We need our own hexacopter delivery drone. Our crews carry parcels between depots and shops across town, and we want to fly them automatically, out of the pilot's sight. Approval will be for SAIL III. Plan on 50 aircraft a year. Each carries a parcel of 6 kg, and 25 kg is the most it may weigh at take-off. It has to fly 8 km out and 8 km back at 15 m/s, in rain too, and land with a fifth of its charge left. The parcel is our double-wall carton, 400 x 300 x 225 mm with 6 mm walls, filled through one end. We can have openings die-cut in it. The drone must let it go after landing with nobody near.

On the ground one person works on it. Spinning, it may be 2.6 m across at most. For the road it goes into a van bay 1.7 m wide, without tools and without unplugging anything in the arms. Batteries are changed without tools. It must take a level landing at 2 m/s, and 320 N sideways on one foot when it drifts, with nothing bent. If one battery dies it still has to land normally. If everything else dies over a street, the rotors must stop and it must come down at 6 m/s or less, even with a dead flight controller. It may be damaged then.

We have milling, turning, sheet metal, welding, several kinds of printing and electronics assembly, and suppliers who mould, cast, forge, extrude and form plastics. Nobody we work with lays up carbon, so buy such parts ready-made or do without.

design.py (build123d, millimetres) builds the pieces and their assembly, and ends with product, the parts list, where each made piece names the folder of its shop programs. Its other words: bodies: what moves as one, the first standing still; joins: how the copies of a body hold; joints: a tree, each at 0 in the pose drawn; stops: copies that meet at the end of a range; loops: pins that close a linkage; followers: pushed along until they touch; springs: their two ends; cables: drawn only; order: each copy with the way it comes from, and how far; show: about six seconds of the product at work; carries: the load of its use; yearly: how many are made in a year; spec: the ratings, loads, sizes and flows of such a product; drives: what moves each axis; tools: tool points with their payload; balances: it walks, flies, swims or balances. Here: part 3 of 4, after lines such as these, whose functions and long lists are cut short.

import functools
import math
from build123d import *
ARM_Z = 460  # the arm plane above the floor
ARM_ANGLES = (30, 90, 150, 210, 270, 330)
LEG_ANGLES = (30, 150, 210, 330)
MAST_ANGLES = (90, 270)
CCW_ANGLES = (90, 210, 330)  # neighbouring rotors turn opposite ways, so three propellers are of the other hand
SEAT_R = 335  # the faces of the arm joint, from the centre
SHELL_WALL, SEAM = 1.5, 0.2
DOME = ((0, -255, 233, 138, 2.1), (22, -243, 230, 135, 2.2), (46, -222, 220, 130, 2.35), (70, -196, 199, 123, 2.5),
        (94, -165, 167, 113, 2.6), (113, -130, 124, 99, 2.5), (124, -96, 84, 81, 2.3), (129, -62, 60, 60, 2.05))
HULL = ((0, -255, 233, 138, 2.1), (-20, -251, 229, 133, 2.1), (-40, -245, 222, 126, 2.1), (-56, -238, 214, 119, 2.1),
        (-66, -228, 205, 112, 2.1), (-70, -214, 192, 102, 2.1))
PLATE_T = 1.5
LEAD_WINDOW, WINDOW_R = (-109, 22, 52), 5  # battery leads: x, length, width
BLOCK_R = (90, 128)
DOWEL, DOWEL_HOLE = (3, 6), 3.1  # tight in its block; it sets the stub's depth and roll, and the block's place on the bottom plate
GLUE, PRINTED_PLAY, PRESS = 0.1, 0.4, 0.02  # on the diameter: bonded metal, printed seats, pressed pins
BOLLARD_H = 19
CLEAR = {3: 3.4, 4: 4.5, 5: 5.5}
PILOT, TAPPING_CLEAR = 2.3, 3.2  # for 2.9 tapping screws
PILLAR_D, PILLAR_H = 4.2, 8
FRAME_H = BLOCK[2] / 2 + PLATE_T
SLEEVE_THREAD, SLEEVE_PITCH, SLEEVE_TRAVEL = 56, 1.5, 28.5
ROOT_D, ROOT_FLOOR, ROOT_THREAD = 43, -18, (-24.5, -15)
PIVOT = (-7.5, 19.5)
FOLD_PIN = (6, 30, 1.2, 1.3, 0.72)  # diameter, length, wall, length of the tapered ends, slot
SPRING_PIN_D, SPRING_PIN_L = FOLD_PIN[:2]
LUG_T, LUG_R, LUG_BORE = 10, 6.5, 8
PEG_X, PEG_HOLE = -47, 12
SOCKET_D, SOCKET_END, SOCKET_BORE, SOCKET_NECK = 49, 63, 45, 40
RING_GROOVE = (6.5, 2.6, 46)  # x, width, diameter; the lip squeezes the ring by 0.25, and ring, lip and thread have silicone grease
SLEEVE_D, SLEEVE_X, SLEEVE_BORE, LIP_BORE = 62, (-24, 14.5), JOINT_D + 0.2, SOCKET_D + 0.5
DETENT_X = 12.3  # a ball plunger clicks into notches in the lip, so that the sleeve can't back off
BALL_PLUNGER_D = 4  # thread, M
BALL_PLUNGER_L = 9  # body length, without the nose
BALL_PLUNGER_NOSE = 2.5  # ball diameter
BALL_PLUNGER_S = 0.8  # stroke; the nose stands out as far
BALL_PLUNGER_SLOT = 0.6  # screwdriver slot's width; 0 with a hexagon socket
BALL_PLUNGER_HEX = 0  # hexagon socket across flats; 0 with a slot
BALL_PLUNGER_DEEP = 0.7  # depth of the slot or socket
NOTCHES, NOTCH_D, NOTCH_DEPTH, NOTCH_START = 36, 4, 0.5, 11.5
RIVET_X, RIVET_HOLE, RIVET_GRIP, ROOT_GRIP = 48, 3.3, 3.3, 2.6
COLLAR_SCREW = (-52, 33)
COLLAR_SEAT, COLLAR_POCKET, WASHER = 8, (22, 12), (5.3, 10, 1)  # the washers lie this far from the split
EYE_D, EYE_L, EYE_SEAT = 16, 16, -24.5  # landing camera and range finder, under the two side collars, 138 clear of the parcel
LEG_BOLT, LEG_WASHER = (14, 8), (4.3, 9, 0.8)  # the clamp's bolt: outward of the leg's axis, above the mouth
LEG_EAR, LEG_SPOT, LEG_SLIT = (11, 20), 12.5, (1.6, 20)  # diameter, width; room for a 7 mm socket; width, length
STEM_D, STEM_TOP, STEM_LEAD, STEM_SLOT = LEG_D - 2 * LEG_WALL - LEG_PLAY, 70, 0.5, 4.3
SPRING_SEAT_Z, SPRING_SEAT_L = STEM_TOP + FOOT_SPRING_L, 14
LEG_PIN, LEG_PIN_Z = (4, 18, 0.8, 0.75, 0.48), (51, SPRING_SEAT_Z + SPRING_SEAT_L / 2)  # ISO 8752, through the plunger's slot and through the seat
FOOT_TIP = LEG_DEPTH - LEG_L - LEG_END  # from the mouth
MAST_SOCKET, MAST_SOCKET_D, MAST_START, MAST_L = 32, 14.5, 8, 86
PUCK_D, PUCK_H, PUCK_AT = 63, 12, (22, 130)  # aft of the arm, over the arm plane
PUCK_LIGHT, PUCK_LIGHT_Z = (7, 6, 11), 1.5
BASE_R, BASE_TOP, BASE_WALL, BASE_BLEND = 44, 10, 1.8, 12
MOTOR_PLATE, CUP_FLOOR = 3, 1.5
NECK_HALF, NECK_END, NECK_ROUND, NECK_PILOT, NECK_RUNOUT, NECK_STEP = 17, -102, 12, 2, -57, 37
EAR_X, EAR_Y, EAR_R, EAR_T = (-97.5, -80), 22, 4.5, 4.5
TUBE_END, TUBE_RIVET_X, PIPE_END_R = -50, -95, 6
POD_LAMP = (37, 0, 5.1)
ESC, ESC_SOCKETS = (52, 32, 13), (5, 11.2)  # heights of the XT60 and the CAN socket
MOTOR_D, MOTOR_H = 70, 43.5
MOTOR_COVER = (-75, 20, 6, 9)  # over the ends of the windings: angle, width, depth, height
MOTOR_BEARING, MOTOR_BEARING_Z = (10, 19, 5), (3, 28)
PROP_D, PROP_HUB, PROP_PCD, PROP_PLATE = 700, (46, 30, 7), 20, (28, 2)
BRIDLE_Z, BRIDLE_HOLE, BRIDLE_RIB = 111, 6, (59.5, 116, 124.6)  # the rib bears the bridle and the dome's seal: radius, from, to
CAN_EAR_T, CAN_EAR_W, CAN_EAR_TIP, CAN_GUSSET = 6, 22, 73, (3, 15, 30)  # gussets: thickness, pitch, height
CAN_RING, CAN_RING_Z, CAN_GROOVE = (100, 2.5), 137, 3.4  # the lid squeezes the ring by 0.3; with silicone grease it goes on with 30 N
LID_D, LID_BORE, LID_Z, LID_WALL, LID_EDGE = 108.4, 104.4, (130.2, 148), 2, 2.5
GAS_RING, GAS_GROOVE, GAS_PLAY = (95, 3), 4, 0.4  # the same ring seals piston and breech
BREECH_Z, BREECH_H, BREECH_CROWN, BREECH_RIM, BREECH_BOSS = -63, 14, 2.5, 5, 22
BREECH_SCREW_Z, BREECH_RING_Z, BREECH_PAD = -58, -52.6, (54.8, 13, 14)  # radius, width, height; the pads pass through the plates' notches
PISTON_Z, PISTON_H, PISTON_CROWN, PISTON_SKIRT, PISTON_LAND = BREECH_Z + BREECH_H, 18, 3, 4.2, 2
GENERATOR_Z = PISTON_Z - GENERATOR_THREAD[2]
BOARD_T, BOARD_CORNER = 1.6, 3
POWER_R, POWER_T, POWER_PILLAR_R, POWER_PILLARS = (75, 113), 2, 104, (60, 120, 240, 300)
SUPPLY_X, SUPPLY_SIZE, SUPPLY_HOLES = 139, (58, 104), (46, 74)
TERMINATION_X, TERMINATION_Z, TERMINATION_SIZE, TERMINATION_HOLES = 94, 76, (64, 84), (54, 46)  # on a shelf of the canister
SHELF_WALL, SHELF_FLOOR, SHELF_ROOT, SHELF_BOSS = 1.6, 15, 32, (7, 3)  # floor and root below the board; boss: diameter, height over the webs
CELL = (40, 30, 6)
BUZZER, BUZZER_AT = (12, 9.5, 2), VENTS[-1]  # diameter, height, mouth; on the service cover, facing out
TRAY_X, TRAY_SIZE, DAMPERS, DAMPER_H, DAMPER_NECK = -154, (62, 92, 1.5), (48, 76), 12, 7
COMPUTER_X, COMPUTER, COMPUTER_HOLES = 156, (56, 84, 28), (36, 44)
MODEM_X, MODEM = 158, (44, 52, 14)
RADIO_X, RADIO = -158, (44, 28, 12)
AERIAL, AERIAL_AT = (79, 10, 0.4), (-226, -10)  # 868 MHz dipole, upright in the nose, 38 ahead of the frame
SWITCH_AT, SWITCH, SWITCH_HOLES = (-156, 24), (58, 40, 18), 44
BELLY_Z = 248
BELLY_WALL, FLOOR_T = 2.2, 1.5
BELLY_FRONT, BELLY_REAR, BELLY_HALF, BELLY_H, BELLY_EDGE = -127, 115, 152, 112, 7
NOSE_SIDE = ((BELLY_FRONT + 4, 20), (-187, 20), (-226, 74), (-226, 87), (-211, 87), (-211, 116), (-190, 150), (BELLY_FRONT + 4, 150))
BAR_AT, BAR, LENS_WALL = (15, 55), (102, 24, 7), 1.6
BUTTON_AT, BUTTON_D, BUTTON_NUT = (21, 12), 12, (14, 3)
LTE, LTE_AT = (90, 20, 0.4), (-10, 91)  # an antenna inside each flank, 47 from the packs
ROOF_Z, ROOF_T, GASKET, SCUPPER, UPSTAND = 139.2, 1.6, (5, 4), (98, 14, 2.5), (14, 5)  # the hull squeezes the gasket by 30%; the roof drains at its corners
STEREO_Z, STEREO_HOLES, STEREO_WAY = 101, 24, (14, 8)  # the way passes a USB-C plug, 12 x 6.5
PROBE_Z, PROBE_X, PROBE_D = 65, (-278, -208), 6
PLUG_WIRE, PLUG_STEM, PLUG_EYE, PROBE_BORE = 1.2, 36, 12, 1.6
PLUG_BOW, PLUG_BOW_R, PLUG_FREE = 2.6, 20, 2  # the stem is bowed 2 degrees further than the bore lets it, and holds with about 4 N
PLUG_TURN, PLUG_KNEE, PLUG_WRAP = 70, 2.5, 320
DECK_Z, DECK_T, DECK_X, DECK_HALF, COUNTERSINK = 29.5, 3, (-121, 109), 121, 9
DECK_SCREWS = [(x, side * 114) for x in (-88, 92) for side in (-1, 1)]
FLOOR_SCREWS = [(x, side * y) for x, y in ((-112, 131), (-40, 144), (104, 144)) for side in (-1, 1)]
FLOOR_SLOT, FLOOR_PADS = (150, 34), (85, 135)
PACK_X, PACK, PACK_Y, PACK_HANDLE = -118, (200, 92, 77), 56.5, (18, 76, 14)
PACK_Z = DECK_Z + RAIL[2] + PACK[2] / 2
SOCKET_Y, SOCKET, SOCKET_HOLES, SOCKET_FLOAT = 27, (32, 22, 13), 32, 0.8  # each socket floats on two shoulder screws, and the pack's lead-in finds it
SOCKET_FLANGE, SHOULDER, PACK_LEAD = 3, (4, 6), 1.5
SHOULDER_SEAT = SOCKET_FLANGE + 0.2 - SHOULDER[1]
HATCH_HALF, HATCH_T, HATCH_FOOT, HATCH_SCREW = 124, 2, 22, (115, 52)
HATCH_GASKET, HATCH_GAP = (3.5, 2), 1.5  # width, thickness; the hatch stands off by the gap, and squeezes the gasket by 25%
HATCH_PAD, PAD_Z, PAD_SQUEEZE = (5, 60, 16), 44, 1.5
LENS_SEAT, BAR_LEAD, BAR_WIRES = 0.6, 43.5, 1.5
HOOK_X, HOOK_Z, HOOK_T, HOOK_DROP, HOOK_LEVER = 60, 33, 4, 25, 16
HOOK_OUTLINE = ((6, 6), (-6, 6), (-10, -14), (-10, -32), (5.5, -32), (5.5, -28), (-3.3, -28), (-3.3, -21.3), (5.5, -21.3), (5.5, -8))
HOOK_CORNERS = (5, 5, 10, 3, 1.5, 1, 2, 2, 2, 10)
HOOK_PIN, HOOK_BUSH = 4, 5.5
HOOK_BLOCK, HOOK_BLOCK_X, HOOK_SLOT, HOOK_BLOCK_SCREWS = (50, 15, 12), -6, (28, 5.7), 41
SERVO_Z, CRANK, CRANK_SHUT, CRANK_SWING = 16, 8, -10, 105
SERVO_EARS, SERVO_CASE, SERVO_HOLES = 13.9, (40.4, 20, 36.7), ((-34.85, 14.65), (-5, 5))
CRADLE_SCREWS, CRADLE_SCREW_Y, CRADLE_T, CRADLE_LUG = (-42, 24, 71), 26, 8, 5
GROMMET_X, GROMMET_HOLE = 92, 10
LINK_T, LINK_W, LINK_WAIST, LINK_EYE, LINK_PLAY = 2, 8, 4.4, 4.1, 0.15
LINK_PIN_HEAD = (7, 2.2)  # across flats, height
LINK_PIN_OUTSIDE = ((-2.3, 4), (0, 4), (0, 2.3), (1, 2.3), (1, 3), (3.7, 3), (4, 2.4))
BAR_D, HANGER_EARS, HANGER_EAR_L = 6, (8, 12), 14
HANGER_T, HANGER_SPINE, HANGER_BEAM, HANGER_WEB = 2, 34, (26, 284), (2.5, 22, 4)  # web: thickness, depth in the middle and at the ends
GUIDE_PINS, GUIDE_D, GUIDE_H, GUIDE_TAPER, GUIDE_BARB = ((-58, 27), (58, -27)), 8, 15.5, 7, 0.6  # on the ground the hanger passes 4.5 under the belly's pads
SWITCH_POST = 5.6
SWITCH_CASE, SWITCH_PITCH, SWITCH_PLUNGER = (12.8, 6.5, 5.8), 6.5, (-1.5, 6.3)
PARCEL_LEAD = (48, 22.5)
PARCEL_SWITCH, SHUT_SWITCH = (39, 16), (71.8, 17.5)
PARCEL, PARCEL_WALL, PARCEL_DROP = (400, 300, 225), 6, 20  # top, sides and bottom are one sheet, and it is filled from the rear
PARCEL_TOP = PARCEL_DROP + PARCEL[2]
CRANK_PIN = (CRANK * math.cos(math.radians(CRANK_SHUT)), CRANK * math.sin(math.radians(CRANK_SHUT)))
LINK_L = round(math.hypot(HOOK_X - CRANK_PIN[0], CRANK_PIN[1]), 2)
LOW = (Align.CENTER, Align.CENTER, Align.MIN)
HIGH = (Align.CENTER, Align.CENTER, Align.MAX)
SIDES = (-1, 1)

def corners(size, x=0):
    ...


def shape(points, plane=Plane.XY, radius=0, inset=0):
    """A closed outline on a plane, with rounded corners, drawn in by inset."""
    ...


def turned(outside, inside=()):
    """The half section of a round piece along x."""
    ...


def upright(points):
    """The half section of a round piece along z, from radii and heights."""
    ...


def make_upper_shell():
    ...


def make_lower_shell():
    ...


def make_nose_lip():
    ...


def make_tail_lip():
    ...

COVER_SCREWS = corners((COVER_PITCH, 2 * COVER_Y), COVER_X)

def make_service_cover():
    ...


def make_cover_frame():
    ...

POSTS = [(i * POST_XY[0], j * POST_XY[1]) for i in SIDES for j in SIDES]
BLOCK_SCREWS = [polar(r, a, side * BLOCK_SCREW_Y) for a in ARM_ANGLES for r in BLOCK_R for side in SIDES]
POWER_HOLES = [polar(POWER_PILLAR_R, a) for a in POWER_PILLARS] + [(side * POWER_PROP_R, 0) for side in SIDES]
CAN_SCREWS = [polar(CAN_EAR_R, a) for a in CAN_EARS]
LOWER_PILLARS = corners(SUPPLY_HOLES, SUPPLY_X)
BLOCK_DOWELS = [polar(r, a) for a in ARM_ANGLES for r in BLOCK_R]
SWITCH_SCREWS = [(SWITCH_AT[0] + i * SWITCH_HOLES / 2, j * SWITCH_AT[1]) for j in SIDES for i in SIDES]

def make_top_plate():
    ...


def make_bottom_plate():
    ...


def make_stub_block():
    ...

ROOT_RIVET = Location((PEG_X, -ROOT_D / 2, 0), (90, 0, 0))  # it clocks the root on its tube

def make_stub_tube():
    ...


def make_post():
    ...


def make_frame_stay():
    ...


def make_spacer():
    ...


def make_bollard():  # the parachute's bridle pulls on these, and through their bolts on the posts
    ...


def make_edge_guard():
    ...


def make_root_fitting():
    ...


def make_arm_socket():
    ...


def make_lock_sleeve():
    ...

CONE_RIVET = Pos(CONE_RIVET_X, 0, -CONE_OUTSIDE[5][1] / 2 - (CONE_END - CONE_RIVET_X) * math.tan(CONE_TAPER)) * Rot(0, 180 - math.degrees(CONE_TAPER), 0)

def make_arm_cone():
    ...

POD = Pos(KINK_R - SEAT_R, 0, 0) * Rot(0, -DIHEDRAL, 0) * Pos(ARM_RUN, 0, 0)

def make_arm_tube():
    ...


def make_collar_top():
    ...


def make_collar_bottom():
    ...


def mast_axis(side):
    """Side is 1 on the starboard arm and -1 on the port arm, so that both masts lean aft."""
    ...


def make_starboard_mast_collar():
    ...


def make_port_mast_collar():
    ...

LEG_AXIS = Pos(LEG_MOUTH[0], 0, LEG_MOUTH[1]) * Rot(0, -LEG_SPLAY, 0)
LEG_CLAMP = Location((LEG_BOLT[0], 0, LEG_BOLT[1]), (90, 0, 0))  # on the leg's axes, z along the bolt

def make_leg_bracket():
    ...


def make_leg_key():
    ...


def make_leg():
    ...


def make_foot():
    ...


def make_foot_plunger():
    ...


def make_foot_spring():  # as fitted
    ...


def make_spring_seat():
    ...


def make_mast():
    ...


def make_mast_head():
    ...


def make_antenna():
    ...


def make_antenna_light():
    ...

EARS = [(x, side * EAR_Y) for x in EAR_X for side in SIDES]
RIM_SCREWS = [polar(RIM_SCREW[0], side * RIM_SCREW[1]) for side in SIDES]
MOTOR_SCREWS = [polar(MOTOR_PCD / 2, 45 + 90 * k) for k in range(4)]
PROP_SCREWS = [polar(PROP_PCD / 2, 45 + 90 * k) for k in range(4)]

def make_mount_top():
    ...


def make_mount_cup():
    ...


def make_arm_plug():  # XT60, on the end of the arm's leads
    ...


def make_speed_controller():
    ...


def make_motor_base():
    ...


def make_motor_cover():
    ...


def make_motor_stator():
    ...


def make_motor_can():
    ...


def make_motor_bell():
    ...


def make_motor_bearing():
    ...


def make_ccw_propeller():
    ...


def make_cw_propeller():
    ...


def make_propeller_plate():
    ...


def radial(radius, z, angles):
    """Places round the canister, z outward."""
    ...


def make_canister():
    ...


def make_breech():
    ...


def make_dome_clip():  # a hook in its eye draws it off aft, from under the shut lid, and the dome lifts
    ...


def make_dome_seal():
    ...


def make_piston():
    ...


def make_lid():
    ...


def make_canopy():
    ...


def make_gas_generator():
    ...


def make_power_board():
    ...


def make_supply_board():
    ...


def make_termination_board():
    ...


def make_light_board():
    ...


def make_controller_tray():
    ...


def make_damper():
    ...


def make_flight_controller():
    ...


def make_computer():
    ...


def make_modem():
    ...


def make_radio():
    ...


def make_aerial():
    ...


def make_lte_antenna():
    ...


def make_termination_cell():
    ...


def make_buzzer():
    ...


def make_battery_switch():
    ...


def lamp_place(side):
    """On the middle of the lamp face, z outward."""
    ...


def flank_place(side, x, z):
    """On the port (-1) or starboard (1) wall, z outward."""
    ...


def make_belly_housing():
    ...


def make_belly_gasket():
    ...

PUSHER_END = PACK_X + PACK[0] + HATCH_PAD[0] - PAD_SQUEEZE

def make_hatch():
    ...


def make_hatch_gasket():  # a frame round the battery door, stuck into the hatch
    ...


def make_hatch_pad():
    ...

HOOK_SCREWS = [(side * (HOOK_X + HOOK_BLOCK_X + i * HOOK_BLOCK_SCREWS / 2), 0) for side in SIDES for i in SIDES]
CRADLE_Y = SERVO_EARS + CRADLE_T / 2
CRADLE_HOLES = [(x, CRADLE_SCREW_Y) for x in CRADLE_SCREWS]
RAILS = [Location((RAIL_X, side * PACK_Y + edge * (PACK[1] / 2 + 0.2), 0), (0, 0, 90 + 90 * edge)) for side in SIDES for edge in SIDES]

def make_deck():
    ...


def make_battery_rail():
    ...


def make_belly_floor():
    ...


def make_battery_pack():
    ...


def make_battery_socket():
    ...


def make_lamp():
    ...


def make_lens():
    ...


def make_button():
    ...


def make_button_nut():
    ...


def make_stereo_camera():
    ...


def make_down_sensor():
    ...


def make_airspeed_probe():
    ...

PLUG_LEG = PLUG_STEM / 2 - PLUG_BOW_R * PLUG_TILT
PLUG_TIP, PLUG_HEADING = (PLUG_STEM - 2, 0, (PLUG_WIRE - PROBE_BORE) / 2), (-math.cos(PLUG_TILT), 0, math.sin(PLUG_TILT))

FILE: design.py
def make_probe_plug():
    with BuildPart() as plug:
        with BuildLine(Plane.XZ) as path:
            leg = PolarLine(PLUG_TIP[::2], PLUG_LEG, direction=PLUG_HEADING[::2])
            bow = JernArc(leg @ 1, leg % 1, PLUG_BOW_R, PLUG_BOW)
            leg = PolarLine(bow @ 1, PLUG_LEG, direction=bow % 1)
            knee = JernArc(leg @ 1, leg % 1, PLUG_KNEE, -PLUG_TURN)
            JernArc(knee @ 1, knee % 1, PLUG_EYE, PLUG_WRAP)
        with BuildSketch(Plane(PLUG_TIP, z_dir=PLUG_HEADING)):
            Circle(PLUG_WIRE / 2)
        sweep(path=path.wire())
    return plug.part


# ---- Latch
def make_hook_block():
    length, width, height = HOOK_BLOCK
    with BuildPart() as block:
        with BuildSketch():
            RectangleRounded(length, width, 3)
            RectangleRounded(*HOOK_SLOT, 2.1, mode=Mode.SUBTRACT)
            with GridLocations(HOOK_BLOCK_SCREWS, 0, 2, 1):
                Circle(2, mode=Mode.SUBTRACT)
        extrude(amount=height)
        with Locations(Location((-HOOK_BLOCK_X, 0, HOOK_Z - DECK_Z), (90, 0, 0))):
            Cylinder((HOOK_PIN - PRESS) / 2, width, mode=Mode.SUBTRACT)
    return block.part


def make_hook():
    with BuildPart() as hook:
        with BuildSketch() as outline:
            add(shape(HOOK_OUTLINE))
            for point, radius in zip(HOOK_OUTLINE, HOOK_CORNERS):
                fillet(outline.vertices().sort_by_distance(point)[0], radius)
            Circle(HOOK_BUSH / 2, mode=Mode.SUBTRACT)
            with Locations((0, -HOOK_LEVER)):
                Circle(1.5, mode=Mode.SUBTRACT)
        extrude(amount=HOOK_T)
    return hook.part


def make_link():
    with BuildPart() as link:
        with BuildSketch() as outline:
            Rectangle(LINK_L, LINK_WAIST, align=(Align.MIN, Align.CENTER))
            with Locations((0, 0), (LINK_L, 0)):
                Circle(LINK_W / 2)
            fillet([v for v in outline.vertices() if abs(abs(v.Y) - LINK_WAIST / 2) < 0.01], 4)
            with Locations((0, 0), (LINK_L, 0)):
                Circle(LINK_EYE / 2, mode=Mode.SUBTRACT)
        extrude(amount=LINK_T)
    return link.part


def make_link_pin():
    with BuildPart() as pin:
        revolve(turned(LINK_PIN_OUTSIDE), Axis.X)
        with BuildSketch(Plane.YZ.offset(LINK_PIN_OUTSIDE[0][0])):
            RegularPolygon(LINK_PIN_HEAD[0] / 2, 6, major_radius=False)
        extrude(amount=-LINK_PIN_HEAD[1])
    return pin.part


def make_servo_case():  # standard servo case, 40 x 20
    length, width, height = SERVO_CASE
    middle = sum(SERVO_HOLES[0]) / 2
    with BuildPart() as case:
        with Locations((middle, SERVO_EARS - 10, 0)):
            Box(length, height, width, align=(Align.CENTER, Align.MIN, Align.CENTER))
        with BuildSketch(Plane.XZ.offset(-SERVO_EARS)):
            with Locations((middle, 0)):
                RectangleRounded(54.5, width, 1.6)
            with Locations(*[(x, z) for x in SERVO_HOLES[0] for z in SERVO_HOLES[1]]):
                Circle(1.6, mode=Mode.SUBTRACT)
        extrude(amount=2.5)
        with Locations(Location((0, SERVO_EARS - 10, 0), (90, 0, 0))):
            Cylinder(6.5, 1.6, align=LOW)
            Cylinder(3, 12, mode=Mode.SUBTRACT)
    return case.part

def make_servo_horn():  # with the 25-tooth output shaft
    with BuildPart() as horn:
        with BuildSketch(Plane.XZ):
            SlotCenterToCenter(2 * CRANK, LINK_W)
            Circle(4.8)
            with GridLocations(2 * CRANK, 0, 2, 1):
                Circle(1.5, mode=Mode.SUBTRACT)
        extrude(amount=HOOK_T / 2, both=True)
        with Locations(Location((0, 0, 0), (-90, 0, 0))):
            Cylinder(2.95, SERVO_EARS - 4.2, align=LOW)
    return horn.part


PARCEL_SWITCH_AT = Location((PARCEL_SWITCH[0], SERVO_EARS, PARCEL_SWITCH[1]), (90, 0, 180))
SHUT_SWITCH_AT = Location((SHUT_SWITCH[0], SWITCH_CASE[2] / 2, SHUT_SWITCH[1]), (90, 0, 90))
PLUNGER = Location((*SWITCH_PLUNGER, SWITCH_CASE[2] / 2), (90, 0, 0))


def make_switch_plunger():
    with BuildPart() as plunger:
        Cylinder(0.8, 4.2, align=LOW)
        fillet(plunger.edges().sort_by(Axis.Z)[0], 0.3)
    return plunger.part


def make_microswitch():
    length, height, thick = SWITCH_CASE
    with BuildPart() as switch:
        with Locations((0, height / 2 - 1.5, 0)):
            Box(length, height, thick, align=LOW)
        with GridLocations(SWITCH_PITCH, 0, 2, 1):
            Cylinder(1, 2 * thick, mode=Mode.SUBTRACT)
        with Locations(PLUNGER):
            Cylinder(0.85, 5.4, align=LOW, mode=Mode.SUBTRACT)
        with Locations(*[(x, -3, thick / 2) for x in (-5.08, 0, 5.08)]):
            Box(0.5, 3.5, 1.2)
    return switch.part


def make_servo_cradle():
    top, low = DECK_Z - DECK_T, FLOOR_T + 1
    sill, stop = SERVO_Z - SERVO_CASE[1] / 2 - 0.3, SERVO_Z + CRANK_PIN[1] - LINK_W / 2
    corner = (Align.MIN, Align.MIN, Align.MIN)
    with BuildPart() as cradle:
        with Locations((CRADLE_SCREWS[0] - 5, SERVO_EARS, low)):
            Box(CRADLE_SCREWS[2] - CRADLE_SCREWS[0] + 10, CRADLE_T, top - low, align=corner)
        with Locations((sum(SERVO_HOLES[0]) / 2, CRADLE_Y, sill)):
            Box(SERVO_CASE[0] + 0.6, CRADLE_T, 30, align=LOW, mode=Mode.SUBTRACT)
        with Locations((CRANK_PIN[0] - 2, -HOOK_T / 2, low)):  # the horn lies on this stop, past centre
            Box(6, SERVO_EARS + HOOK_T, sill - low, align=corner)
            Box(6, HOOK_T, stop - low, align=corner)
        with Locations((SHUT_SWITCH[0] - 4, SWITCH_CASE[2] / 2, SHUT_SWITCH[1] - 7)):
            Box(8, SERVO_EARS, 13, align=corner)
        with Locations(Location((PARCEL_LEAD[0], CRADLE_Y, PARCEL_LEAD[1]), (90, 0, 0))):
            Cylinder(2, CRADLE_T, mode=Mode.SUBTRACT)
        for place in (PARCEL_SWITCH_AT, SHUT_SWITCH_AT):
            with Locations(place):
                with GridLocations(SWITCH_PITCH, 0, 2, 1):
                    Cylinder(0.95, 5, align=LOW)
        with Locations(*[Location((x, SERVO_EARS, SERVO_Z + z), (90, 0, 0)) for x in SERVO_HOLES[0] for z in SERVO_HOLES[1]]):
            Cylinder(PILOT / 2, 2 * CRADLE_T, mode=Mode.SUBTRACT)
        with Locations(*[(x, y, top) for x, y in CRADLE_HOLES]):
            Box(10, 9, CRADLE_LUG, align=HIGH)
            Cylinder(CLEAR[3] / 2, CRADLE_LUG, align=HIGH, mode=Mode.SUBTRACT)
    return cradle.part


PARCEL_PLUNGER = (PARCEL_SWITCH_AT * PLUNGER).position
SWITCH_POSTS = [(side * PARCEL_PLUNGER.X, side * (PARCEL_PLUNGER.Y - 0.5)) for side in SIDES]  # either way round, one of them tells the latch that a parcel hangs there


def make_parcel_hanger():  # it lies inside the carton and bears its top from fold to fold; it is used again
    bar, under, (web, deep, shallow) = BELLY_Z + HOOK_Z - HOOK_DROP - PARCEL_TOP, -PARCEL_WALL - HANGER_T, HANGER_WEB
    half, pin, foot = HANGER_BEAM[1] / 2, GUIDE_D / 2, HANGER_EAR_L / 2
    with BuildPart() as guide:  # its barb snaps through the card, and keeps the hanger up while the carton stands
        revolve(upright([(0, under), (pin, under), (pin, 0), (pin + GUIDE_BARB, 0), (pin, 2), (pin, GUIDE_H - GUIDE_TAPER), (1, GUIDE_H), (0, GUIDE_H)]), Axis.Z)
    with BuildPart() as hanger:
        with BuildSketch(Plane.XY.offset(under)) as outline:
            Rectangle(2 * HOOK_X, HANGER_SPINE)
            with GridLocations(2 * HOOK_X, 0, 2, 1):
                Rectangle(*HANGER_BEAM)
            fillet(outline.vertices(), 6)
        extrude(amount=HANGER_T)
        with Locations((0, 0, under)):
            Box(2 * HOOK_X, web, deep / 2, align=HIGH)
        for x in (-HOOK_X, HOOK_X):
            rib = [(-half, under), (half, under), (half, under - shallow), (HANGER_SPINE, under - deep), (-HANGER_SPINE, under - deep), (-half, under - shallow)]
            extrude(shape(rib, Plane.YZ.offset(x)), web / 2, both=True)
            for side in SIDES:
                ear = shape([(x - foot, under), (x + foot, under), (x + foot, 0), (x + 3.5, bar + 4.5), (x - 3.5, bar + 4.5), (x - foot, 0)], Plane.XZ.offset(side * sum(HANGER_EARS) / 2))
                extrude(ear, (HANGER_EARS[1] - HANGER_EARS[0]) / 2, both=True)
            with Locations(Location((x, 0, bar), (90, 0, 0))):
                Cylinder(BAR_D / 2, sum(HANGER_EARS))
        with Locations(*GUIDE_PINS):
            add(guide)
        with Locations(*[(x, y, under) for x, y in SWITCH_POSTS]):
            Cylinder(SWITCH_POST / 2, BELLY_Z + PARCEL_PLUNGER.Z - PARCEL_TOP - under, align=LOW)
    return hanger.part


def make_parcel():
    with BuildPart() as carton:
        Box(*PARCEL, align=LOW)
        with Locations((PARCEL_WALL, 0, PARCEL_WALL)):
            Box(PARCEL[0], *(size - 2 * PARCEL_WALL for size in PARCEL[1:]), align=LOW, mode=Mode.SUBTRACT)
        with BuildSketch(Plane.XY.offset(PARCEL[2])):  # die-cut holes place the hanger
            with GridLocations(2 * HOOK_X, 0, 2, 1):
                Rectangle(HANGER_EAR_L + 1, 2 * HANGER_EARS[1] + 1)
            for d, places in ((GUIDE_D, GUIDE_PINS), (SWITCH_POST + 2, SWITCH_POSTS)):
                with Locations(*places):
                    Circle(d / 2)
        extrude(amount=-PARCEL_WALL, mode=Mode.SUBTRACT)
    return carton.part


def make_parcel_lid():
    with BuildPart() as lid:
        Box(PARCEL_WALL, *(size - 2 * PARCEL_WALL for size in PARCEL[1:]), align=(Align.MAX, Align.CENTER, Align.CENTER))
    return lid.part


# ---- Standard parts
def screw(d, length, head, high, dome=False):
    tip = 0.12 * d
    crown = [(head / 2, 0.15 * high), (0.45 * head, 0.4 * high), (0.34 * head, 0.78 * high), (0.21 * head, high)] if dome else [(head / 2, 0.9 * high), (0.45 * head, high)]
    with BuildPart() as part:
        revolve(upright([(0, -length), (d / 2 - tip, -length), (d / 2, tip - length), (d / 2, 0), (head / 2, 0), *crown, (0, high)]), Axis.Z)
        with BuildSketch(Plane.XY.offset(high)):
            RegularPolygon(d * (0.31 if dome else 0.4), 6, major_radius=False)
        extrude(amount=-0.55 * high, mode=Mode.SUBTRACT)
    return part.part


def make_cap_screw(d, length):  # ISO 4762
    return screw(d, length, {3: 5.5, 4: 7, 5: 8.5}[d], d)


def make_button_screw(d, length):  # ISO 7380
    return screw(d, length, 1.9 * d, 0.55 * d, dome=True)


def make_countersunk_screw(d, length):  # ISO 10642
    head, tip = 1.12 * d, 0.1 * d
    with BuildPart() as part:
        revolve(upright([(0, -length), (d / 2 - tip, -length), (d / 2, tip - length), (d / 2, d / 2 - head), (head, 0), (0, 0)]), Axis.Z)
        with BuildSketch():
            RegularPolygon(0.31 * d, 6, major_radius=False)
        extrude(amount=-0.44 * d, mode=Mode.SUBTRACT)
    return part.part


def make_tapping_screw():  # 2.9 x 9.5
    with BuildPart() as part:
        revolve(upright([(0, -9.5), (0.3, -9.5), (1.45, -7.2), (1.45, 0), (2.75, 0), (2.75, 1.4), (1.8, 2.4), (0, 2.4)]), Axis.Z)
        with Locations((0, 0, 2.4)):
            Box(2.8, 0.7, 2.4, mode=Mode.SUBTRACT)
            Box(0.7, 2.8, 2.4, mode=Mode.SUBTRACT)
    return part.part


def make_thumb_screw():
    with BuildPart() as part:
        revolve(upright([(0, -10), (1.6, -10), (2, -9.6), (2, 0), (4, 0), (4, 6), (8, 6), (8, 9), (7.5, 9.5), (0, 9.5)]), Axis.Z)
        with PolarLocations(8, 24):
            Cylinder(0.5, 20, mode=Mode.SUBTRACT)
    return part.part


def make_lock_nut(d):  # ISO 10511
    flats, hexagon, height = {3: (5.5, 2.4, 4), 4: (7, 3.2, 5), 5: (8, 4.7, 6.2)}[d]
    with BuildPart() as nut:
        with BuildSketch():
            RegularPolygon(flats / 2, 6, major_radius=False)
        extrude(amount=hexagon)
        Cylinder(0.47 * flats, height, align=LOW)
        Cylinder(d / 2, 2 * height, mode=Mode.SUBTRACT)
    return nut.part


def make_bush(bore, outside, low, high, flange=0, flange_t=0):
    """Washers, inserts, pillars and flanged bushes; a flange stands on z = 0."""
    with BuildPart() as bush:
        with Locations((0, 0, low)):
            Cylinder(outside / 2, high - low, align=LOW)
        if flange:
            Cylinder(flange / 2, flange_t, align=LOW)
        Cylinder(bore / 2, 40, mode=Mode.SUBTRACT)
    return bush.part


def make_dowel(d, length):  # ISO 2338
    with BuildPart() as pin:
        Cylinder(d / 2, length, align=LOW)
        chamfer(pin.edges().filter_by(GeomType.CIRCLE), d / 10)
    return pin.part


def make_spring_pin(d, length, wall, taper, slot):  # ISO 8752
    with BuildPart() as pin:
        with Locations((0, 0, -length / 2)):
            Cylinder(d / 2, length)
            chamfer(pin.edges().filter_by(GeomType.CIRCLE), taper, 0.5 * wall)
            Cylinder(d / 2 - wall, length, mode=Mode.SUBTRACT)
        with Locations((0, -d / 2, -length / 2)):
            Box(slot, d, length, mode=Mode.SUBTRACT)
    return pin.part


def make_ball_plunger_body():
    r = BALL_PLUNGER_NOSE / 2
    lip = 0.12 * r
    mouth = math.sqrt(r * r - max(0, r - BALL_PLUNGER_S - lip) ** 2) + 0.02
    with BuildPart() as body:
        with Locations((0, 0, -BALL_PLUNGER_L / 2)):
            Cylinder(BALL_PLUNGER_D / 2, BALL_PLUNGER_L)
        chamfer(body.edges().filter_by(GeomType.CIRCLE), 0.08 * BALL_PLUNGER_D)
        with Locations((0, 0, -lip / 2)):
            Cylinder(mouth, lip, mode=Mode.SUBTRACT)  # rolled in, keeps the ball
        with Locations((0, 0, -lip - 0.3 * BALL_PLUNGER_L)):
            Cylinder(r + 0.05, 0.6 * BALL_PLUNGER_L, mode=Mode.SUBTRACT)  # room for the spring
        if BALL_PLUNGER_SLOT:
            with Locations((0, 0, BALL_PLUNGER_DEEP / 2 - BALL_PLUNGER_L)):
                Box(2 * BALL_PLUNGER_D, BALL_PLUNGER_SLOT, BALL_PLUNGER_DEEP, mode=Mode.SUBTRACT)
        else:
            with BuildSketch(Plane.XY.offset(-BALL_PLUNGER_L)):
                RegularPolygon(BALL_PLUNGER_HEX / 2, 6, major_radius=False)
            extrude(amount=BALL_PLUNGER_DEEP, mode=Mode.SUBTRACT)
    return body.part


def make_ball_plunger_ball():
    with BuildPart() as ball:
        with Locations((0, 0, BALL_PLUNGER_S - BALL_PLUNGER_NOSE / 2)):
            Sphere(BALL_PLUNGER_NOSE / 2)
    return ball.part


def make_shoulder_screw():  # 4 x 6, M3; the shoulder's end lies on z = 0
    r, length = SHOULDER[0] / 2, SHOULDER[1]
    with BuildPart() as part:
        revolve(upright([(0, -7), (1.2, -7), (1.5, -6.7), (1.5, -1.5), (1.1, -1.5), (1.1, 0), (r, 0), (r, length), (3.5, length), (3.5, length + 2.7), (3.2, length + 3), (0, length + 3)]), Axis.Z)
        with BuildSketch(Plane.XY.offset(length + 3)):
            RegularPolygon(1, 6, major_radius=False)
        extrude(amount=-1.5, mode=Mode.SUBTRACT)
    return part.part


def make_o_ring(bore, cord):
    with BuildPart() as ring:
        Torus((bore + cord) / 2, cord / 2)
    return ring.part


def make_rivet(grip):
    with BuildPart() as rivet:
        revolve(upright([(1, 1.3), (2.2, 1.05), (3.35, 0.45), (3.35, 0), (1.6, 0), (1.6, -grip), (2.3, -grip - 1.3), (1.7, -6.5), (0, -6.5), (0, 0.4), (1, 0.4)]), Axis.Z)
    return rivet.part


def make_led():
    with BuildPart() as led:
        Cylinder(2.9, 1, align=LOW)
        Cylinder(2.5, 6.1, align=LOW)
        with Locations((0, 0, 6.1)):
            Sphere(2.5)
        with GridLocations(2.5, 0, 2, 1):
            Box(0.5, 0.5, 4, align=HIGH)
    return led.part


def make_grommet():
    with BuildPart() as grommet:
        with Locations((0, 0, 0), (0, 0, -DECK_T - 1.5)):
            Cylinder(6.5, 1.5, align=LOW)
        fillet(grommet.edges().filter_by(GeomType.CIRCLE), 0.6)
        Cylinder(GROMMET_HOLE / 2, DECK_T, align=HIGH)
        Cylinder(3.5, 10, mode=Mode.SUBTRACT)
    return grommet.part


def make_rubber_pad():
    with BuildPart() as pad:
        Cone(4.2, 5, 3, align=HIGH)
    return pad.part


# ---- Places
FRAME = Pos(0, 0, ARM_Z)
BELLY = Pos(0, 0, BELLY_Z)
FLIP = Rot(180, 0, 0)
JOINTS = [FRAME * Rot(0, 0, a) * Pos(SEAT_R, 0, 0) for a in ARM_ANGLES]
JOINT_AT = dict(zip(ARM_ANGLES, JOINTS))
PODS = [joint * POD for joint in JOINTS]
MOTORS = [pod * Pos(0, 0, BASE_TOP) for pod in PODS]
HUBS = [motor * Location((0, 0, MOTOR_H), (0, 0, 90)) for motor in MOTORS]
LEGS = [JOINT_AT[a] * LEG_AXIS for a in LEG_ANGLES]
FEET = [leg * Pos(0, 0, FOOT_TIP) for leg in LEGS]
ARM_PLUG = Pos(-ESC[0] / 2, 0, CUP_FLOOR - NECK_HALF + ESC_SOCKETS[0])
MASTS = [JOINT_AT[a] * mast_axis(side) * Pos(0, 0, MAST_START) for a, side in zip(MAST_ANGLES, (1, -1))]
PUCKS = [FRAME * Pos(PUCK_AT[0], side * (SEAT_R + PEG_X), PUCK_AT[1]) for side in (1, -1)]
TOP, BOTTOM = FRAME * Pos(0, 0, FRAME_H), FRAME * Pos(0, 0, -FRAME_H)
PILLAR = PILLAR_H - PLATE_T
TRAY = TOP * Pos(TRAY_X, 0, DAMPER_H)
HULL_FLOOR = FRAME * Pos(0, 0, HULL[-1][0])
COLLAR_BOLTS = [joint * Pos(COLLAR_SCREW[0], side * COLLAR_SCREW[1]) for joint in JOINTS for side in SIDES]
BUTTONS = [BELLY * flank_place(side, *BUTTON_AT) for side in SIDES]
LTES = [BELLY * flank_place(side, *LTE_AT) * Pos(0, 0, -BELLY_WALL) * FLIP for side in SIDES]
NOSE_AERIAL = FRAME * Plane((AERIAL_AT[0], 0, AERIAL_AT[1]), x_dir=(0, 0, 1), z_dir=(1, 0, 0)).location
EYES = [JOINT_AT[a] * Pos(PEG_X, 0, EYE_SEAT - EYE_L) for a in MAST_ANGLES]
DETENTS = [joint * Pos(DETENT_X, 0, SOCKET_D / 2) for joint in JOINTS]
DETENT_OUT = LIP_BORE / 2 + NOTCH_DEPTH - SOCKET_D / 2
SHELF = FRAME * Pos(TERMINATION_X, 0, TERMINATION_Z)
CELL_X = TERMINATION_HOLES[0] / 2 - CELL[0] / 2 - 3
DECK, UNDER_DECK = BELLY * Pos(0, 0, DECK_Z), BELLY * Pos(0, 0, DECK_Z - DECK_T)
SERVO = BELLY * Pos(0, 0, SERVO_Z)
HOOKS = [BELLY * Pos(side * HOOK_X, 0, HOOK_Z) for side in SIDES]
HOOK_PINS = [hook * Pos(0, 0, -HOOK_LEVER) for hook in HOOKS]
CRANK_PINS = [SERVO * Pos(side * CRANK_PIN[0], 0, side * CRANK_PIN[1]) for side in SIDES]
LINKS = [Plane(a.position + Vector(0, -HOOK_T / 2 - LINK_PLAY, 0), x_dir=b.position - a.position, z_dir=(0, -1, 0)).location for a, b in zip(CRANK_PINS, HOOK_PINS)]
BARS = [BELLY * flank_place(side, *BAR_AT) * Pos(0, 0, -LENS_SEAT) for side in SIDES]
SOCKETS = [BELLY * Pos(BELLY_FRONT + BELLY_WALL, side * SOCKET_Y, PACK_Z) for side in SIDES]
CAMERA = BELLY * Pos(NOSE_SIDE[4][0], 0, STEREO_Z)
PROBE = BELLY * Pos(PROBE_X[0], 0, PROBE_Z)
SWITCHES = [BELLY * PARCEL_SWITCH_AT, BELLY * SHUT_SWITCH_AT]
AFT, STANDING = Rot(0, 90, 0), Rot(0, -90, 0)

if __name__ == "__main__":
    stub_tube, stub_block, root, post = make_stub_tube(), make_stub_block(), make_root_fitting(), make_post()
    socket, sleeve, cone, tube = make_arm_socket(), make_lock_sleeve(), make_arm_cone(), make_arm_tube()
    collar_top, collar_bottom, bracket, leg, foot = make_collar_top(), make_collar_bottom(), make_leg_bracket(), make_leg(), make_foot()
    key, foot_plunger, foot_spring, spring_seat, leg_pin = make_leg_key(), make_foot_plunger(), make_foot_spring(), make_spring_seat(), make_spring_pin(*LEG_PIN)
    mast, mast_head, antenna, antenna_light = make_mast(), make_mast_head(), make_antenna(), make_antenna_light()
    mount_top, mount_cup, esc, led, rivet = make_mount_top(), make_mount_cup(), make_speed_controller(), make_led(), make_rivet(RIVET_GRIP)
    motor_base, stator, can, bell, bearing = make_motor_base(), make_motor_stator(), make_motor_can(), make_motor_bell(), make_motor_bearing()
    ccw, cw, prop_plate = make_ccw_propeller(), make_cw_propeller(), make_propeller_plate()
    damper, battery_switch, rail, pack, battery_socket = make_damper(), make_battery_switch(), make_battery_rail(), make_battery_pack(), make_battery_socket()
    lamp, lens, light_board, sensor, hatch_pad, pad = make_lamp(), make_lens(), make_light_board(), make_down_sensor(), make_hatch_pad(), make_rubber_pad()
    hook_block, hook, link, link_pin, microswitch, plunger = make_hook_block(), make_hook(), make_link(), make_link_pin(), make_microswitch(), make_switch_plunger()
    m3x6, m3x8, m3x14, m3x22 = (make_button_screw(3, n) for n in (6, 8, 14, 22))
    m4x8, m4x10, m4x16 = (make_button_screw(4, n) for n in (8, 10, 16))
    m5x12, sunk_screw = make_button_screw(5, 12), make_countersunk_screw(4, 10)
    clamp_screw, m4x30, m5x25, m5x80 = make_cap_screw(3, 14), make_cap_screw(4, 30), make_cap_screw(5, 25), make_cap_screw(5, 80)
    tapping, thumb_screw, nut3, nut4, nut5 = make_tapping_screw(), make_thumb_screw(), make_lock_nut(3), make_lock_nut(4), make_lock_nut(5)
    spacer, stay, bollard, guard, arm_plug = make_spacer(), make_frame_stay(), make_bollard(), make_edge_guard(), make_arm_plug()
    insert4, washer, pillar, leg_washer = make_bush(4, 5, -8, 0), make_bush(*WASHER[:2], 0, WASHER[2]), make_bush(3, PILLAR_D, 0, PILLAR_H), make_bush(*LEG_WASHER[:2], 0, LEG_WASHER[2])
    fold_bush, hook_bush = make_bush(SPRING_PIN_D - PRESS, LUG_BORE, -3, 1, 12, 1), make_bush(HOOK_PIN + 0.04, HOOK_BUSH, -3.25, 0.75, 9.5, 0.75)
    fold_pin, hook_pin, dowel, sleeve_ring, gas_ring = make_spring_pin(*FOLD_PIN), make_dowel(HOOK_PIN, 14), make_dowel(*DOWEL), make_o_ring(RING_GROOVE[2], 2), make_o_ring(*GAS_RING)
    detent, detent_ball, root_rivet, motor_cover = make_ball_plunger_body(), make_ball_plunger_ball(), make_rivet(ROOT_GRIP), make_motor_cover()
    button, button_nut, lte, shoulder_screw, insert3 = make_button(), make_button_nut(), make_lte_antenna(), make_shoulder_screw(), make_bush(3, 4, -5, 0)
    assembly = Compound(children=[
        FRAME * make_upper_shell(),  # Upper shell-1
        FRAME * make_lower_shell(),  # Lower shell-1
        FRAME * make_nose_lip(),  # Nose lip-1
        FRAME * make_tail_lip(),  # Tail lip-1
        HULL_FLOOR * make_service_cover(),  # Service cover-1
        HULL_FLOOR * Pos(0, 0, SHELL_WALL) * make_cover_frame(),  # Cover frame-1
        *[HULL_FLOOR * Pos(x, y) * FLIP * tapping for x, y in COVER_SCREWS],  # Cover screw
        TOP * Pos(0, 0, -PLATE_T) * make_top_plate(),  # Top plate-1
        BOTTOM * make_bottom_plate(),  # Bottom plate-1
        *[place * Pos(LEAD_WINDOW[0], 0) * guard for place in (BOTTOM, TOP * Pos(0, 0, -PLATE_T))],  # Edge guard
        *[joint * stub_tube for joint in JOINTS],  # Stub tube
        *[joint * Pos(r - SEAT_R, 0, 0) * stub_block for joint in JOINTS for r in BLOCK_R],  # Stub block
        *[BOTTOM * Pos(x, y) * dowel for x, y in BLOCK_DOWELS],  # Block dowel
        *[TOP * Pos(x, y) * m4x8 for x, y in BLOCK_SCREWS],  # Top screw
        *[BOTTOM * Pos(x, y) * FLIP * m4x8 for x, y in BLOCK_SCREWS],  # Bottom screw
        *[DECK * Pos(x, y) * STANDING * post for x, y in POSTS],  # Post
        *[BOTTOM * Pos(x, y, PLATE_T) * STANDING * spacer for x, y in POSTS],  # Spacer
        *[BOTTOM * Pos(x, y, PLATE_T) * STANDING * stay for x, y in CAN_SCREWS],  # Frame stay
        *[BOTTOM * Pos(x, y) * FLIP * m4x10 for x, y in CAN_SCREWS],  # Stay screw
        *[TOP * Pos(x, y) * STANDING * bollard for x, y in POSTS],  # Bollard
        *[TOP * Pos(x, y, BOLLARD_H) * m5x80 for x, y in POSTS],  # Post bolt
        *[UNDER_DECK * Pos(x, y) * FLIP * m5x12 for x, y in POSTS],  # Post screw
        *[joint * root for joint in JOINTS],  # Root fitting
        *[joint * ROOT_RIVET * root_rivet for joint in JOINTS],  # Root rivet
        *[joint * Pos(*PIVOT, SPRING_PIN_L / 2) * fold_pin for joint in JOINTS],  # Fold pin
        *[joint * socket for joint in JOINTS],  # Arm socket
        *[joint * Pos(*PIVOT) * turn * Pos(0, 0, LUG_T / 2) * fold_bush for joint in JOINTS for turn in (Rot(), FLIP)],  # Fold bush
        *[joint * Pos(RING_GROOVE[0] + RING_GROOVE[1] / 2, 0, 0) * AFT * sleeve_ring for joint in JOINTS],  # Sleeve ring
        *[place * detent for place in DETENTS],  # Detent
        *[place * Pos(0, 0, DETENT_OUT - BALL_PLUNGER_S) * detent_ball for place in DETENTS],  # Detent ball
        *[joint * sleeve for joint in JOINTS],  # Lock sleeve
        *[joint * cone for joint in JOINTS],  # Arm cone
        *[joint * tube for joint in JOINTS],  # Arm tube
        *[joint * Location((RIVET_X, side * SOCKET_D / 2, 0), (-90 * side, 0, 0)) * rivet for joint in JOINTS for side in SIDES],  # Socket rivet
        *[joint * CONE_RIVET * rivet for joint in JOINTS],  # Cone rivet
        *[pod * mount_top for pod in PODS],  # Mount top
        *[pod * FLIP * mount_cup for pod in PODS],  # Mount cup
        *[pod * Pos(TUBE_RIVET_X, 0, NECK_HALF) * rivet for pod in PODS],  # Mount rivet
        *[pod * Pos(x, y, EAR_T) * clamp_screw for pod in PODS for x, y in EARS],  # Clamp screw
        *[pod * Pos(x, y, -EAR_T) * FLIP * nut3 for pod in PODS for x, y in EARS],  # Clamp nut
        *[pod * Pos(x, y, -NECK_HALF) * FLIP * m3x22 for pod in PODS for x, y in RIM_SCREWS],  # Rim screw
        *[pod * Pos(0, 0, CUP_FLOOR - NECK_HALF) * esc for pod in PODS],  # Speed controller
        *[pod * ARM_PLUG * arm_plug for pod in PODS],  # Arm plug
        *[pod * Pos(*POD_LAMP[:2], CUP_FLOOR - NECK_HALF + 1) * FLIP * led for pod in PODS],  # Pod lamp
        *[motor * motor_base for motor in MOTORS],  # Motor base
        *[motor * Rot(0, 0, MOTOR_COVER[0]) * motor_cover for motor in MOTORS],  # Motor cover
        *[motor * stator for motor in MOTORS],  # Motor stator
        *[motor * Pos(0, 0, z) * bearing for motor in MOTORS for z in MOTOR_BEARING_Z],  # Motor bearing
        *[motor * can for motor in MOTORS],  # Motor can
        *[motor * bell for motor in MOTORS],  # Motor bell
        *[motor * Pos(x, y, -MOTOR_PLATE) * FLIP * m4x8 for motor in MOTORS for x, y in MOTOR_SCREWS],  # Motor screw
        *[hub * ccw for a, hub in zip(ARM_ANGLES, HUBS) if a in CCW_ANGLES],  # CCW propeller
        *[hub * cw for a, hub in zip(ARM_ANGLES, HUBS) if a not in CCW_ANGLES],  # CW propeller
        *[hub * Pos(0, 0, PROP_HUB[2]) * prop_plate for hub in HUBS],  # Propeller plate
        *[hub * Pos(x, y, PROP_HUB[2] + PROP_PLATE[1]) * m3x14 for hub in HUBS for x, y in PROP_SCREWS],  # Propeller screw
        *[JOINT_AT[a] * collar_top for a in LEG_ANGLES],  # Collar top
        *[JOINT_AT[a] * bracket for a in LEG_ANGLES],  # Leg bracket
        *[JOINT_AT[a] * Pos(PEG_X, 0, 0) * STANDING * key for a in LEG_ANGLES],  # Leg key
        JOINT_AT[MAST_ANGLES[0]] * make_starboard_mast_collar(),  # Starboard mast collar-1
        JOINT_AT[MAST_ANGLES[1]] * make_port_mast_collar(),  # Port mast collar-1
        *[JOINT_AT[a] * collar_bottom for a in MAST_ANGLES],  # Collar bottom
        *[place * turn * Pos(0, 0, COLLAR_SEAT) * washer for turn in (Rot(), FLIP) for place in COLLAR_BOLTS],  # Collar washer
        *[place * Pos(0, 0, COLLAR_SEAT + WASHER[2]) * m5x25 for place in COLLAR_BOLTS],  # Collar screw
        *[place * FLIP * Pos(0, 0, COLLAR_SEAT + WASHER[2]) * nut5 for place in COLLAR_BOLTS],  # Collar nut
        *[place * leg for place in LEGS],  # Leg
        *[place * LEG_CLAMP * turn * Pos(0, 0, LEG_EAR[1] / 2) * leg_washer for place in LEGS for turn in (Rot(), FLIP)],  # Leg washer
        *[place * LEG_CLAMP * Pos(0, 0, LEG_EAR[1] / 2 + LEG_WASHER[2]) * m4x30 for place in LEGS],  # Leg bolt
        *[place * LEG_CLAMP * FLIP * Pos(0, 0, LEG_EAR[1] / 2 + LEG_WASHER[2]) * nut4 for place in LEGS],  # Leg nut
        *[place * Pos(0, 0, SPRING_SEAT_Z) * STANDING * spring_seat for place in FEET],  # Spring seat
        *[place * Pos(0, 0, STEM_TOP) * foot_spring for place in FEET],  # Foot spring
        *[place * STANDING * foot_plunger for place in FEET],  # Foot plunger
        *[place * Location((LEG_PIN[1] / 2, 0, z), (0, 90, 90)) * leg_pin for place in FEET for z in LEG_PIN_Z],  # Leg pin
        *[place * foot for place in FEET],  # Foot
        *[place * mast for place in MASTS],  # Mast
        *[place * mast_head for place in PUCKS],  # Mast head
        *[place * antenna for place in PUCKS],  # Antenna
        *[place * Rot(0, 0, turn) * Pos(0, (PUCK_D - PUCK_LIGHT[1]) / 2, PUCK_LIGHT_Z) * antenna_light for place in PUCKS for turn in (0, 180)],  # Antenna light
        FRAME * make_canister(),  # Canister-1
        FRAME * Pos(0, 0, BRIDLE_RIB[2]) * make_dome_seal(),  # Dome seal-1
        *[TOP * Pos(x, y, CAN_EAR_T) * m4x16 for x, y in CAN_SCREWS],  # Canister screw
        FRAME * Pos(0, 0, DOME[-1][0]) * make_dome_clip(),  # Dome clip-1
        FRAME * Pos(0, 0, BREECH_Z) * STANDING * make_breech(),  # Breech-1
        *[FRAME * Pos(0, 0, z) * gas_ring for z in (BREECH_RING_Z, PISTON_Z + PISTON_LAND + GAS_GROOVE / 2)],  # Gas ring
        *[FRAME * place * m4x10 for place in radial(BREECH_PAD[0], BREECH_SCREW_Z, ARM_ANGLES)],  # Breech screw
        FRAME * Pos(0, 0, GENERATOR_Z) * make_gas_generator(),  # Gas generator-1
        FRAME * Pos(0, 0, PISTON_Z) * make_piston(),  # Piston-1
        FRAME * Pos(0, 0, PISTON_Z + PISTON_H) * make_canopy(),  # Canopy-1
        FRAME * Pos(0, 0, CAN_RING_Z) * make_o_ring(*CAN_RING),  # Lid ring-1

        FRAME * Pos(0, 0, LID_Z[0]) * make_lid(),  # Lid-1
        *[TOP * Pos(x, y, -PLATE_T) * pillar for x, y in POWER_HOLES],  # Pillar
        *[BOTTOM * Pos(x, y, PLATE_T) * FLIP * pillar for x, y in LOWER_PILLARS],  # Pillar
        TOP * Pos(0, 0, PILLAR) * make_power_board(),  # Power board-1
        BOTTOM * Pos(SUPPLY_X, 0, -PILLAR) * FLIP * make_supply_board(),  # Supply board-1
        SHELF * make_termination_board(),  # Termination board-1
        *[SHELF * Pos(x, y, BOARD_T) * tapping for x, y in corners(TERMINATION_HOLES)],  # Shelf screw
        *[TOP * Pos(x, y, PILLAR + POWER_T) * m3x6 for x, y in POWER_HOLES],  # Board screw
        *[BOTTOM * Pos(x, y, -PILLAR - BOARD_T) * FLIP * m3x6 for x, y in LOWER_PILLARS],  # Board screw
        *[TOP * Pos(x, y) * damper for x, y in corners(DAMPERS, TRAY_X)],  # Damper
        TRAY * make_controller_tray(),  # Controller tray-1
        TRAY * Pos(0, 0, TRAY_SIZE[2]) * make_flight_controller(),  # Flight controller-1
        TOP * Pos(COMPUTER_X, 0) * make_computer(),  # Computer-1
        *[TOP * Pos(x, y, -PLATE_T) * FLIP * m3x6 for x, y in corners(COMPUTER_HOLES, COMPUTER_X)],  # Computer screw
        BOTTOM * Pos(MODEM_X, 0, PLATE_T) * make_modem(),  # Modem-1
        SHELF * Pos(CELL_X, 0, -SHELF_FLOOR) * make_termination_cell(),  # Termination cell-1
        BOTTOM * Pos(RADIO_X, 0, PLATE_T) * make_radio(),  # Radio-1
        HULL_FLOOR * Pos(*BUZZER_AT, SHELL_WALL) * make_buzzer(),  # Buzzer-1
        NOSE_AERIAL * make_aerial(),  # Aerial-1
        *[place * lte for place in LTES],  # LTE antenna
        *[BOTTOM * Pos(SWITCH_AT[0], side * SWITCH_AT[1]) * FLIP * battery_switch for side in SIDES],  # Battery switch
        *[BOTTOM * Pos(x, y, PLATE_T) * m3x6 for x, y in SWITCH_SCREWS],  # Switch screw
        BELLY * make_belly_housing(),  # Belly housing-1
        BELLY * Pos(0, 0, ROOF_Z) * make_belly_gasket(),  # Belly gasket-1
        *[BELLY * lamp_place(side) * lamp for side in SIDES],  # Lamp
        BARS[0] * light_board,  # Red light board-1
        BARS[1] * light_board,  # Green light board-1
        BARS[0] * lens,  # Red lens-1
        BARS[1] * lens,  # Green lens-1
        BUTTONS[0] * button,  # Arming button-1
        BUTTONS[1] * button,  # Safety button-1
        BUTTONS[0] * FLIP * Pos(0, 0, BELLY_WALL) * button_nut,  # Button nut-1
        BUTTONS[1] * FLIP * Pos(0, 0, BELLY_WALL) * button_nut,  # Safety nut-1
        CAMERA * make_stereo_camera(),  # Stereo camera-1
        *[CAMERA * Pos(BELLY_WALL, side * STEREO_HOLES / 2) * AFT * m3x8 for side in SIDES],  # Camera screw
        EYES[0] * sensor,  # Landing camera-1
        EYES[1] * sensor,  # Range finder-1
        PROBE * make_airspeed_probe(),  # Airspeed probe-1
        PROBE * make_probe_plug(),  # Probe plug-1
        *[place * battery_socket for place in SOCKETS],  # Battery socket
        *[place * Pos(SHOULDER_SEAT, side * SOCKET_HOLES / 2) * AFT * insert3 for place in SOCKETS for side in SIDES],  # Socket insert
        *[place * Pos(SHOULDER_SEAT, side * SOCKET_HOLES / 2) * AFT * shoulder_screw for place in SOCKETS for side in SIDES],  # Socket screw
        UNDER_DECK * make_deck(),  # Deck-1
        *[UNDER_DECK * Pos(x, y) * FLIP * tapping for x, y in DECK_SCREWS],  # Deck screw
        *[DECK * place * rail for place in RAILS],  # Battery rail
        *[BELLY * Location((PACK_X, side * PACK_Y, PACK_Z), (90 - 90 * side, 0, 0)) * pack for side in SIDES],  # Battery pack
        BELLY * make_hatch(),  # Hatch-1
        BELLY * make_hatch_gasket(),  # Hatch gasket-1
        *[BELLY * Plane((PUSHER_END, side * PACK_Y, PAD_Z), x_dir=(0, 1, 0), z_dir=(-1, 0, 0)).location * hatch_pad for side in SIDES],  # Hatch pad
        *[BELLY * Pos(BELLY_REAR, side * HATCH_SCREW[0], HATCH_SCREW[1]) * AFT * insert4 for side in SIDES],  # Hatch insert
        *[BELLY * Pos(BELLY_REAR + HATCH_GAP + HATCH_T, side * HATCH_SCREW[0], HATCH_SCREW[1]) * AFT * thumb_screw for side in SIDES],  # Hatch screw
        BELLY * make_belly_floor(),  # Belly floor-1
        *[BELLY * Pos(x, y) * FLIP * tapping for x, y in FLOOR_SCREWS],  # Floor screw
        *[BELLY * Pos(i * FLOOR_PADS[0], j * FLOOR_PADS[1]) * pad for i in SIDES for j in SIDES],  # Parcel pad
        *[DECK * Rot(0, 0, 90 - 90 * side) * Pos(HOOK_X + HOOK_BLOCK_X, 0) * hook_block for side in SIDES],  # Hook block
        *[UNDER_DECK * Pos(x, y) * FLIP * sunk_screw for x, y in HOOK_SCREWS],  # Block screw
        *[place * Rot(0, 0, 90 - 90 * side) * Location((0, HOOK_T / 2, 0), (90, 0, 0)) * hook for side, place in zip(SIDES, HOOKS)],  # Hook
        *[place * Location((0, HOOK_T / 2, 0), (-90, 0, 0)) * hook_bush for place in HOOKS],  # Hook bush
        *[place * Location((0, 7, 0), (90, 0, 0)) * hook_pin for place in HOOKS],  # Hook pin
        *[place * link for place in LINKS],  # Link
        *[place * Location((0, -HOOK_T / 2, 0), (0, 0, 90)) * link_pin for place in CRANK_PINS + HOOK_PINS],  # Link pin
        BELLY * make_servo_cradle(),  # Servo cradle-1
        *[UNDER_DECK * Pos(x, y, -CRADLE_LUG) * FLIP * m3x8 for x, y in CRADLE_HOLES],  # Cradle screw
        SERVO * make_servo_case(),  # Servo case-1
        SERVO * Rot(0, -CRANK_SHUT, 0) * make_servo_horn(),  # Servo horn-1
        *[SERVO * Location((x, SERVO_EARS - 2.5, z), (90, 0, 0)) * tapping for x in SERVO_HOLES[0] for z in SERVO_HOLES[1]],  # Servo screw
        *[place * microswitch for place in SWITCHES],  # Microswitch
        *[place * PLUNGER * plunger for place in SWITCHES],  # Switch plunger
        DECK * Pos(GROMMET_X, 0) * make_grommet(),  # Grommet-1
        Pos(0, 0, PARCEL_TOP) * make_parcel_hanger(),  # Parcel hanger-1
        Pos(0, 0, PARCEL_DROP) * make_parcel(),  # Parcel-1
        Pos(PARCEL[0] / 2, 0, PARCEL_DROP + PARCEL[2] / 2) * make_parcel_lid(),  # Parcel lid-1
    ])


# ---- Product
ARMS = range(len(ARM_ANGLES))
UP, DOWN, FORWARD, BACK, PORT, STARBOARD = [0, 0, 1], [0, 0, -1], [-1, 0, 0], [1, 0, 0], [0, -1, 0], [0, 1, 0]


def at(place, x=0, y=0, z=0):
    return [round(v, 3) for v in (place * Pos(x, y, z)).position]


def way(place, x=0, y=0, z=0):
    return [round(v, 6) for v in ((place * Pos(x, y, z)).position - place.position).normalized()]


def of(name, k, each=1):
    """The copies of a piece that belong to the k-th arm, leg or side."""
    return [f"{name}-{k * each + i + 1}" for i in range(each)]


def one(name, k):
    return f"{name}-{k + 1}"


def every(name, count):
    return of(name, 0, count)


def made(folder, material, finish, **more):
    return {"folder": folder, "material": material, "finish": finish, **more}


def unit(name, material, finish, grams, threads=(), **more):
    return {"bought": name, "material": material, "finish": finish, "grams": grams, **({"threads": list(threads)} if threads else {}), **more}


def thread(d, start, end, male=False, pitch=None):
    return {"male": male, "d": d, "pitch": pitch or {3: 0.5, 4: 0.7, 5: 0.8}[d], "from": list(start), "to": list(end)}


def put(copies, side, travel, **more):
    return {"put": [copies] if isinstance(copies, str) else list(copies), "from": side, "travel": travel, **more}


def group(name, first, *steps):
    return {"group": name, "steps": [{"put": [first] if isinstance(first, str) else first}, *steps]}


def propeller_of(k):
    same = [a for a in ARM_ANGLES if (a in CCW_ANGLES) == (ARM_ANGLES[k] in CCW_ANGLES)]
    return one("CCW propeller" if ARM_ANGLES[k] in CCW_ANGLES else "CW propeller", same.index(ARM_ANGLES[k]))


def collar_of(k):
    """Upper and lower half."""
    a = ARM_ANGLES[k]
    if a in LEG_ANGLES:
        return one("Collar top", LEG_ANGLES.index(a)), one("Leg bracket", LEG_ANGLES.index(a))
    return ("Starboard mast collar-1", "Port mast collar-1")[MAST_ANGLES.index(a)], one("Collar bottom", MAST_ANGLES.index(a))


AL, AL7, NYLON, ACETAL = "aluminium 6061-T6", "aluminium 7075-T6", "PA12", "acetal (POM)"
ANODISED, BLACK, WHITE = "black anodised", "black plastic", "#f2f2f0 paint"
MOTOR = "brushless outrunner motor 6218, 120 KV, 44 V, 1300 W, 40 A peak, with sealed windings"
SERVO_NAME = "hobby servo standard 65 g, digital, 7.4 V, 3.2 N m, with aluminium double horn"
ANTENNA = "GNSS RTK antenna with compass and status lights, CAN, 5 V"
MICROSWITCH = "sealed long-stroke microswitch 12.8 x 6.5 x 5.8, pin plunger, 3 mm travel, 0.1 A"
BUTTON_NAME = "panel push button 12 mm, momentary, two poles, raised, sealed, 2 A, with nut"
SAFETY_NAME = "panel push button 12 mm, latching, two changeover poles, raised, sealed, 2 A, with nut"
DETENT_NAME = "ball plunger M4 x 9, slot, steel, 4 to 9 N"
DARK = {"finish": "blackened steel"}

pieces = {
    "Upper shell": made("upper_shell", "ASA", WHITE),
    "Lower shell": made("lower_shell", "ASA", WHITE),
    "Nose lip": made("nose_lip", NYLON, "white plastic"),
    "Tail lip": made("tail_lip", NYLON, "white plastic"),
    "Service cover": made("service_cover", "ASA", "white plastic"),
    "Cover frame": made("cover_frame", NYLON, "white plastic"),
    "Top plate": made("top_plate", AL7, ANODISED),
    "Bottom plate": made("bottom_plate", AL7, ANODISED),
    "Stub tube": made("stub_tube", AL7, "aluminium"),
    "Stub block": made("stub_block", AL, "aluminium"),
    "Post": made("post", AL, ANODISED),
    "Spacer": made("spacer", AL, "aluminium"),
    "Frame stay": made("frame_stay", AL, "aluminium"),
    "Bollard": made("bollard", AL, "aluminium"),
    "Root fitting": made("root_fitting", AL7, ANODISED, threads=[thread(SLEEVE_THREAD, (ROOT_THREAD[0], 0, 0), (ROOT_THREAD[1], 0, 0), True, SLEEVE_PITCH)]),
    "Arm socket": made("arm_socket", AL7, ANODISED),
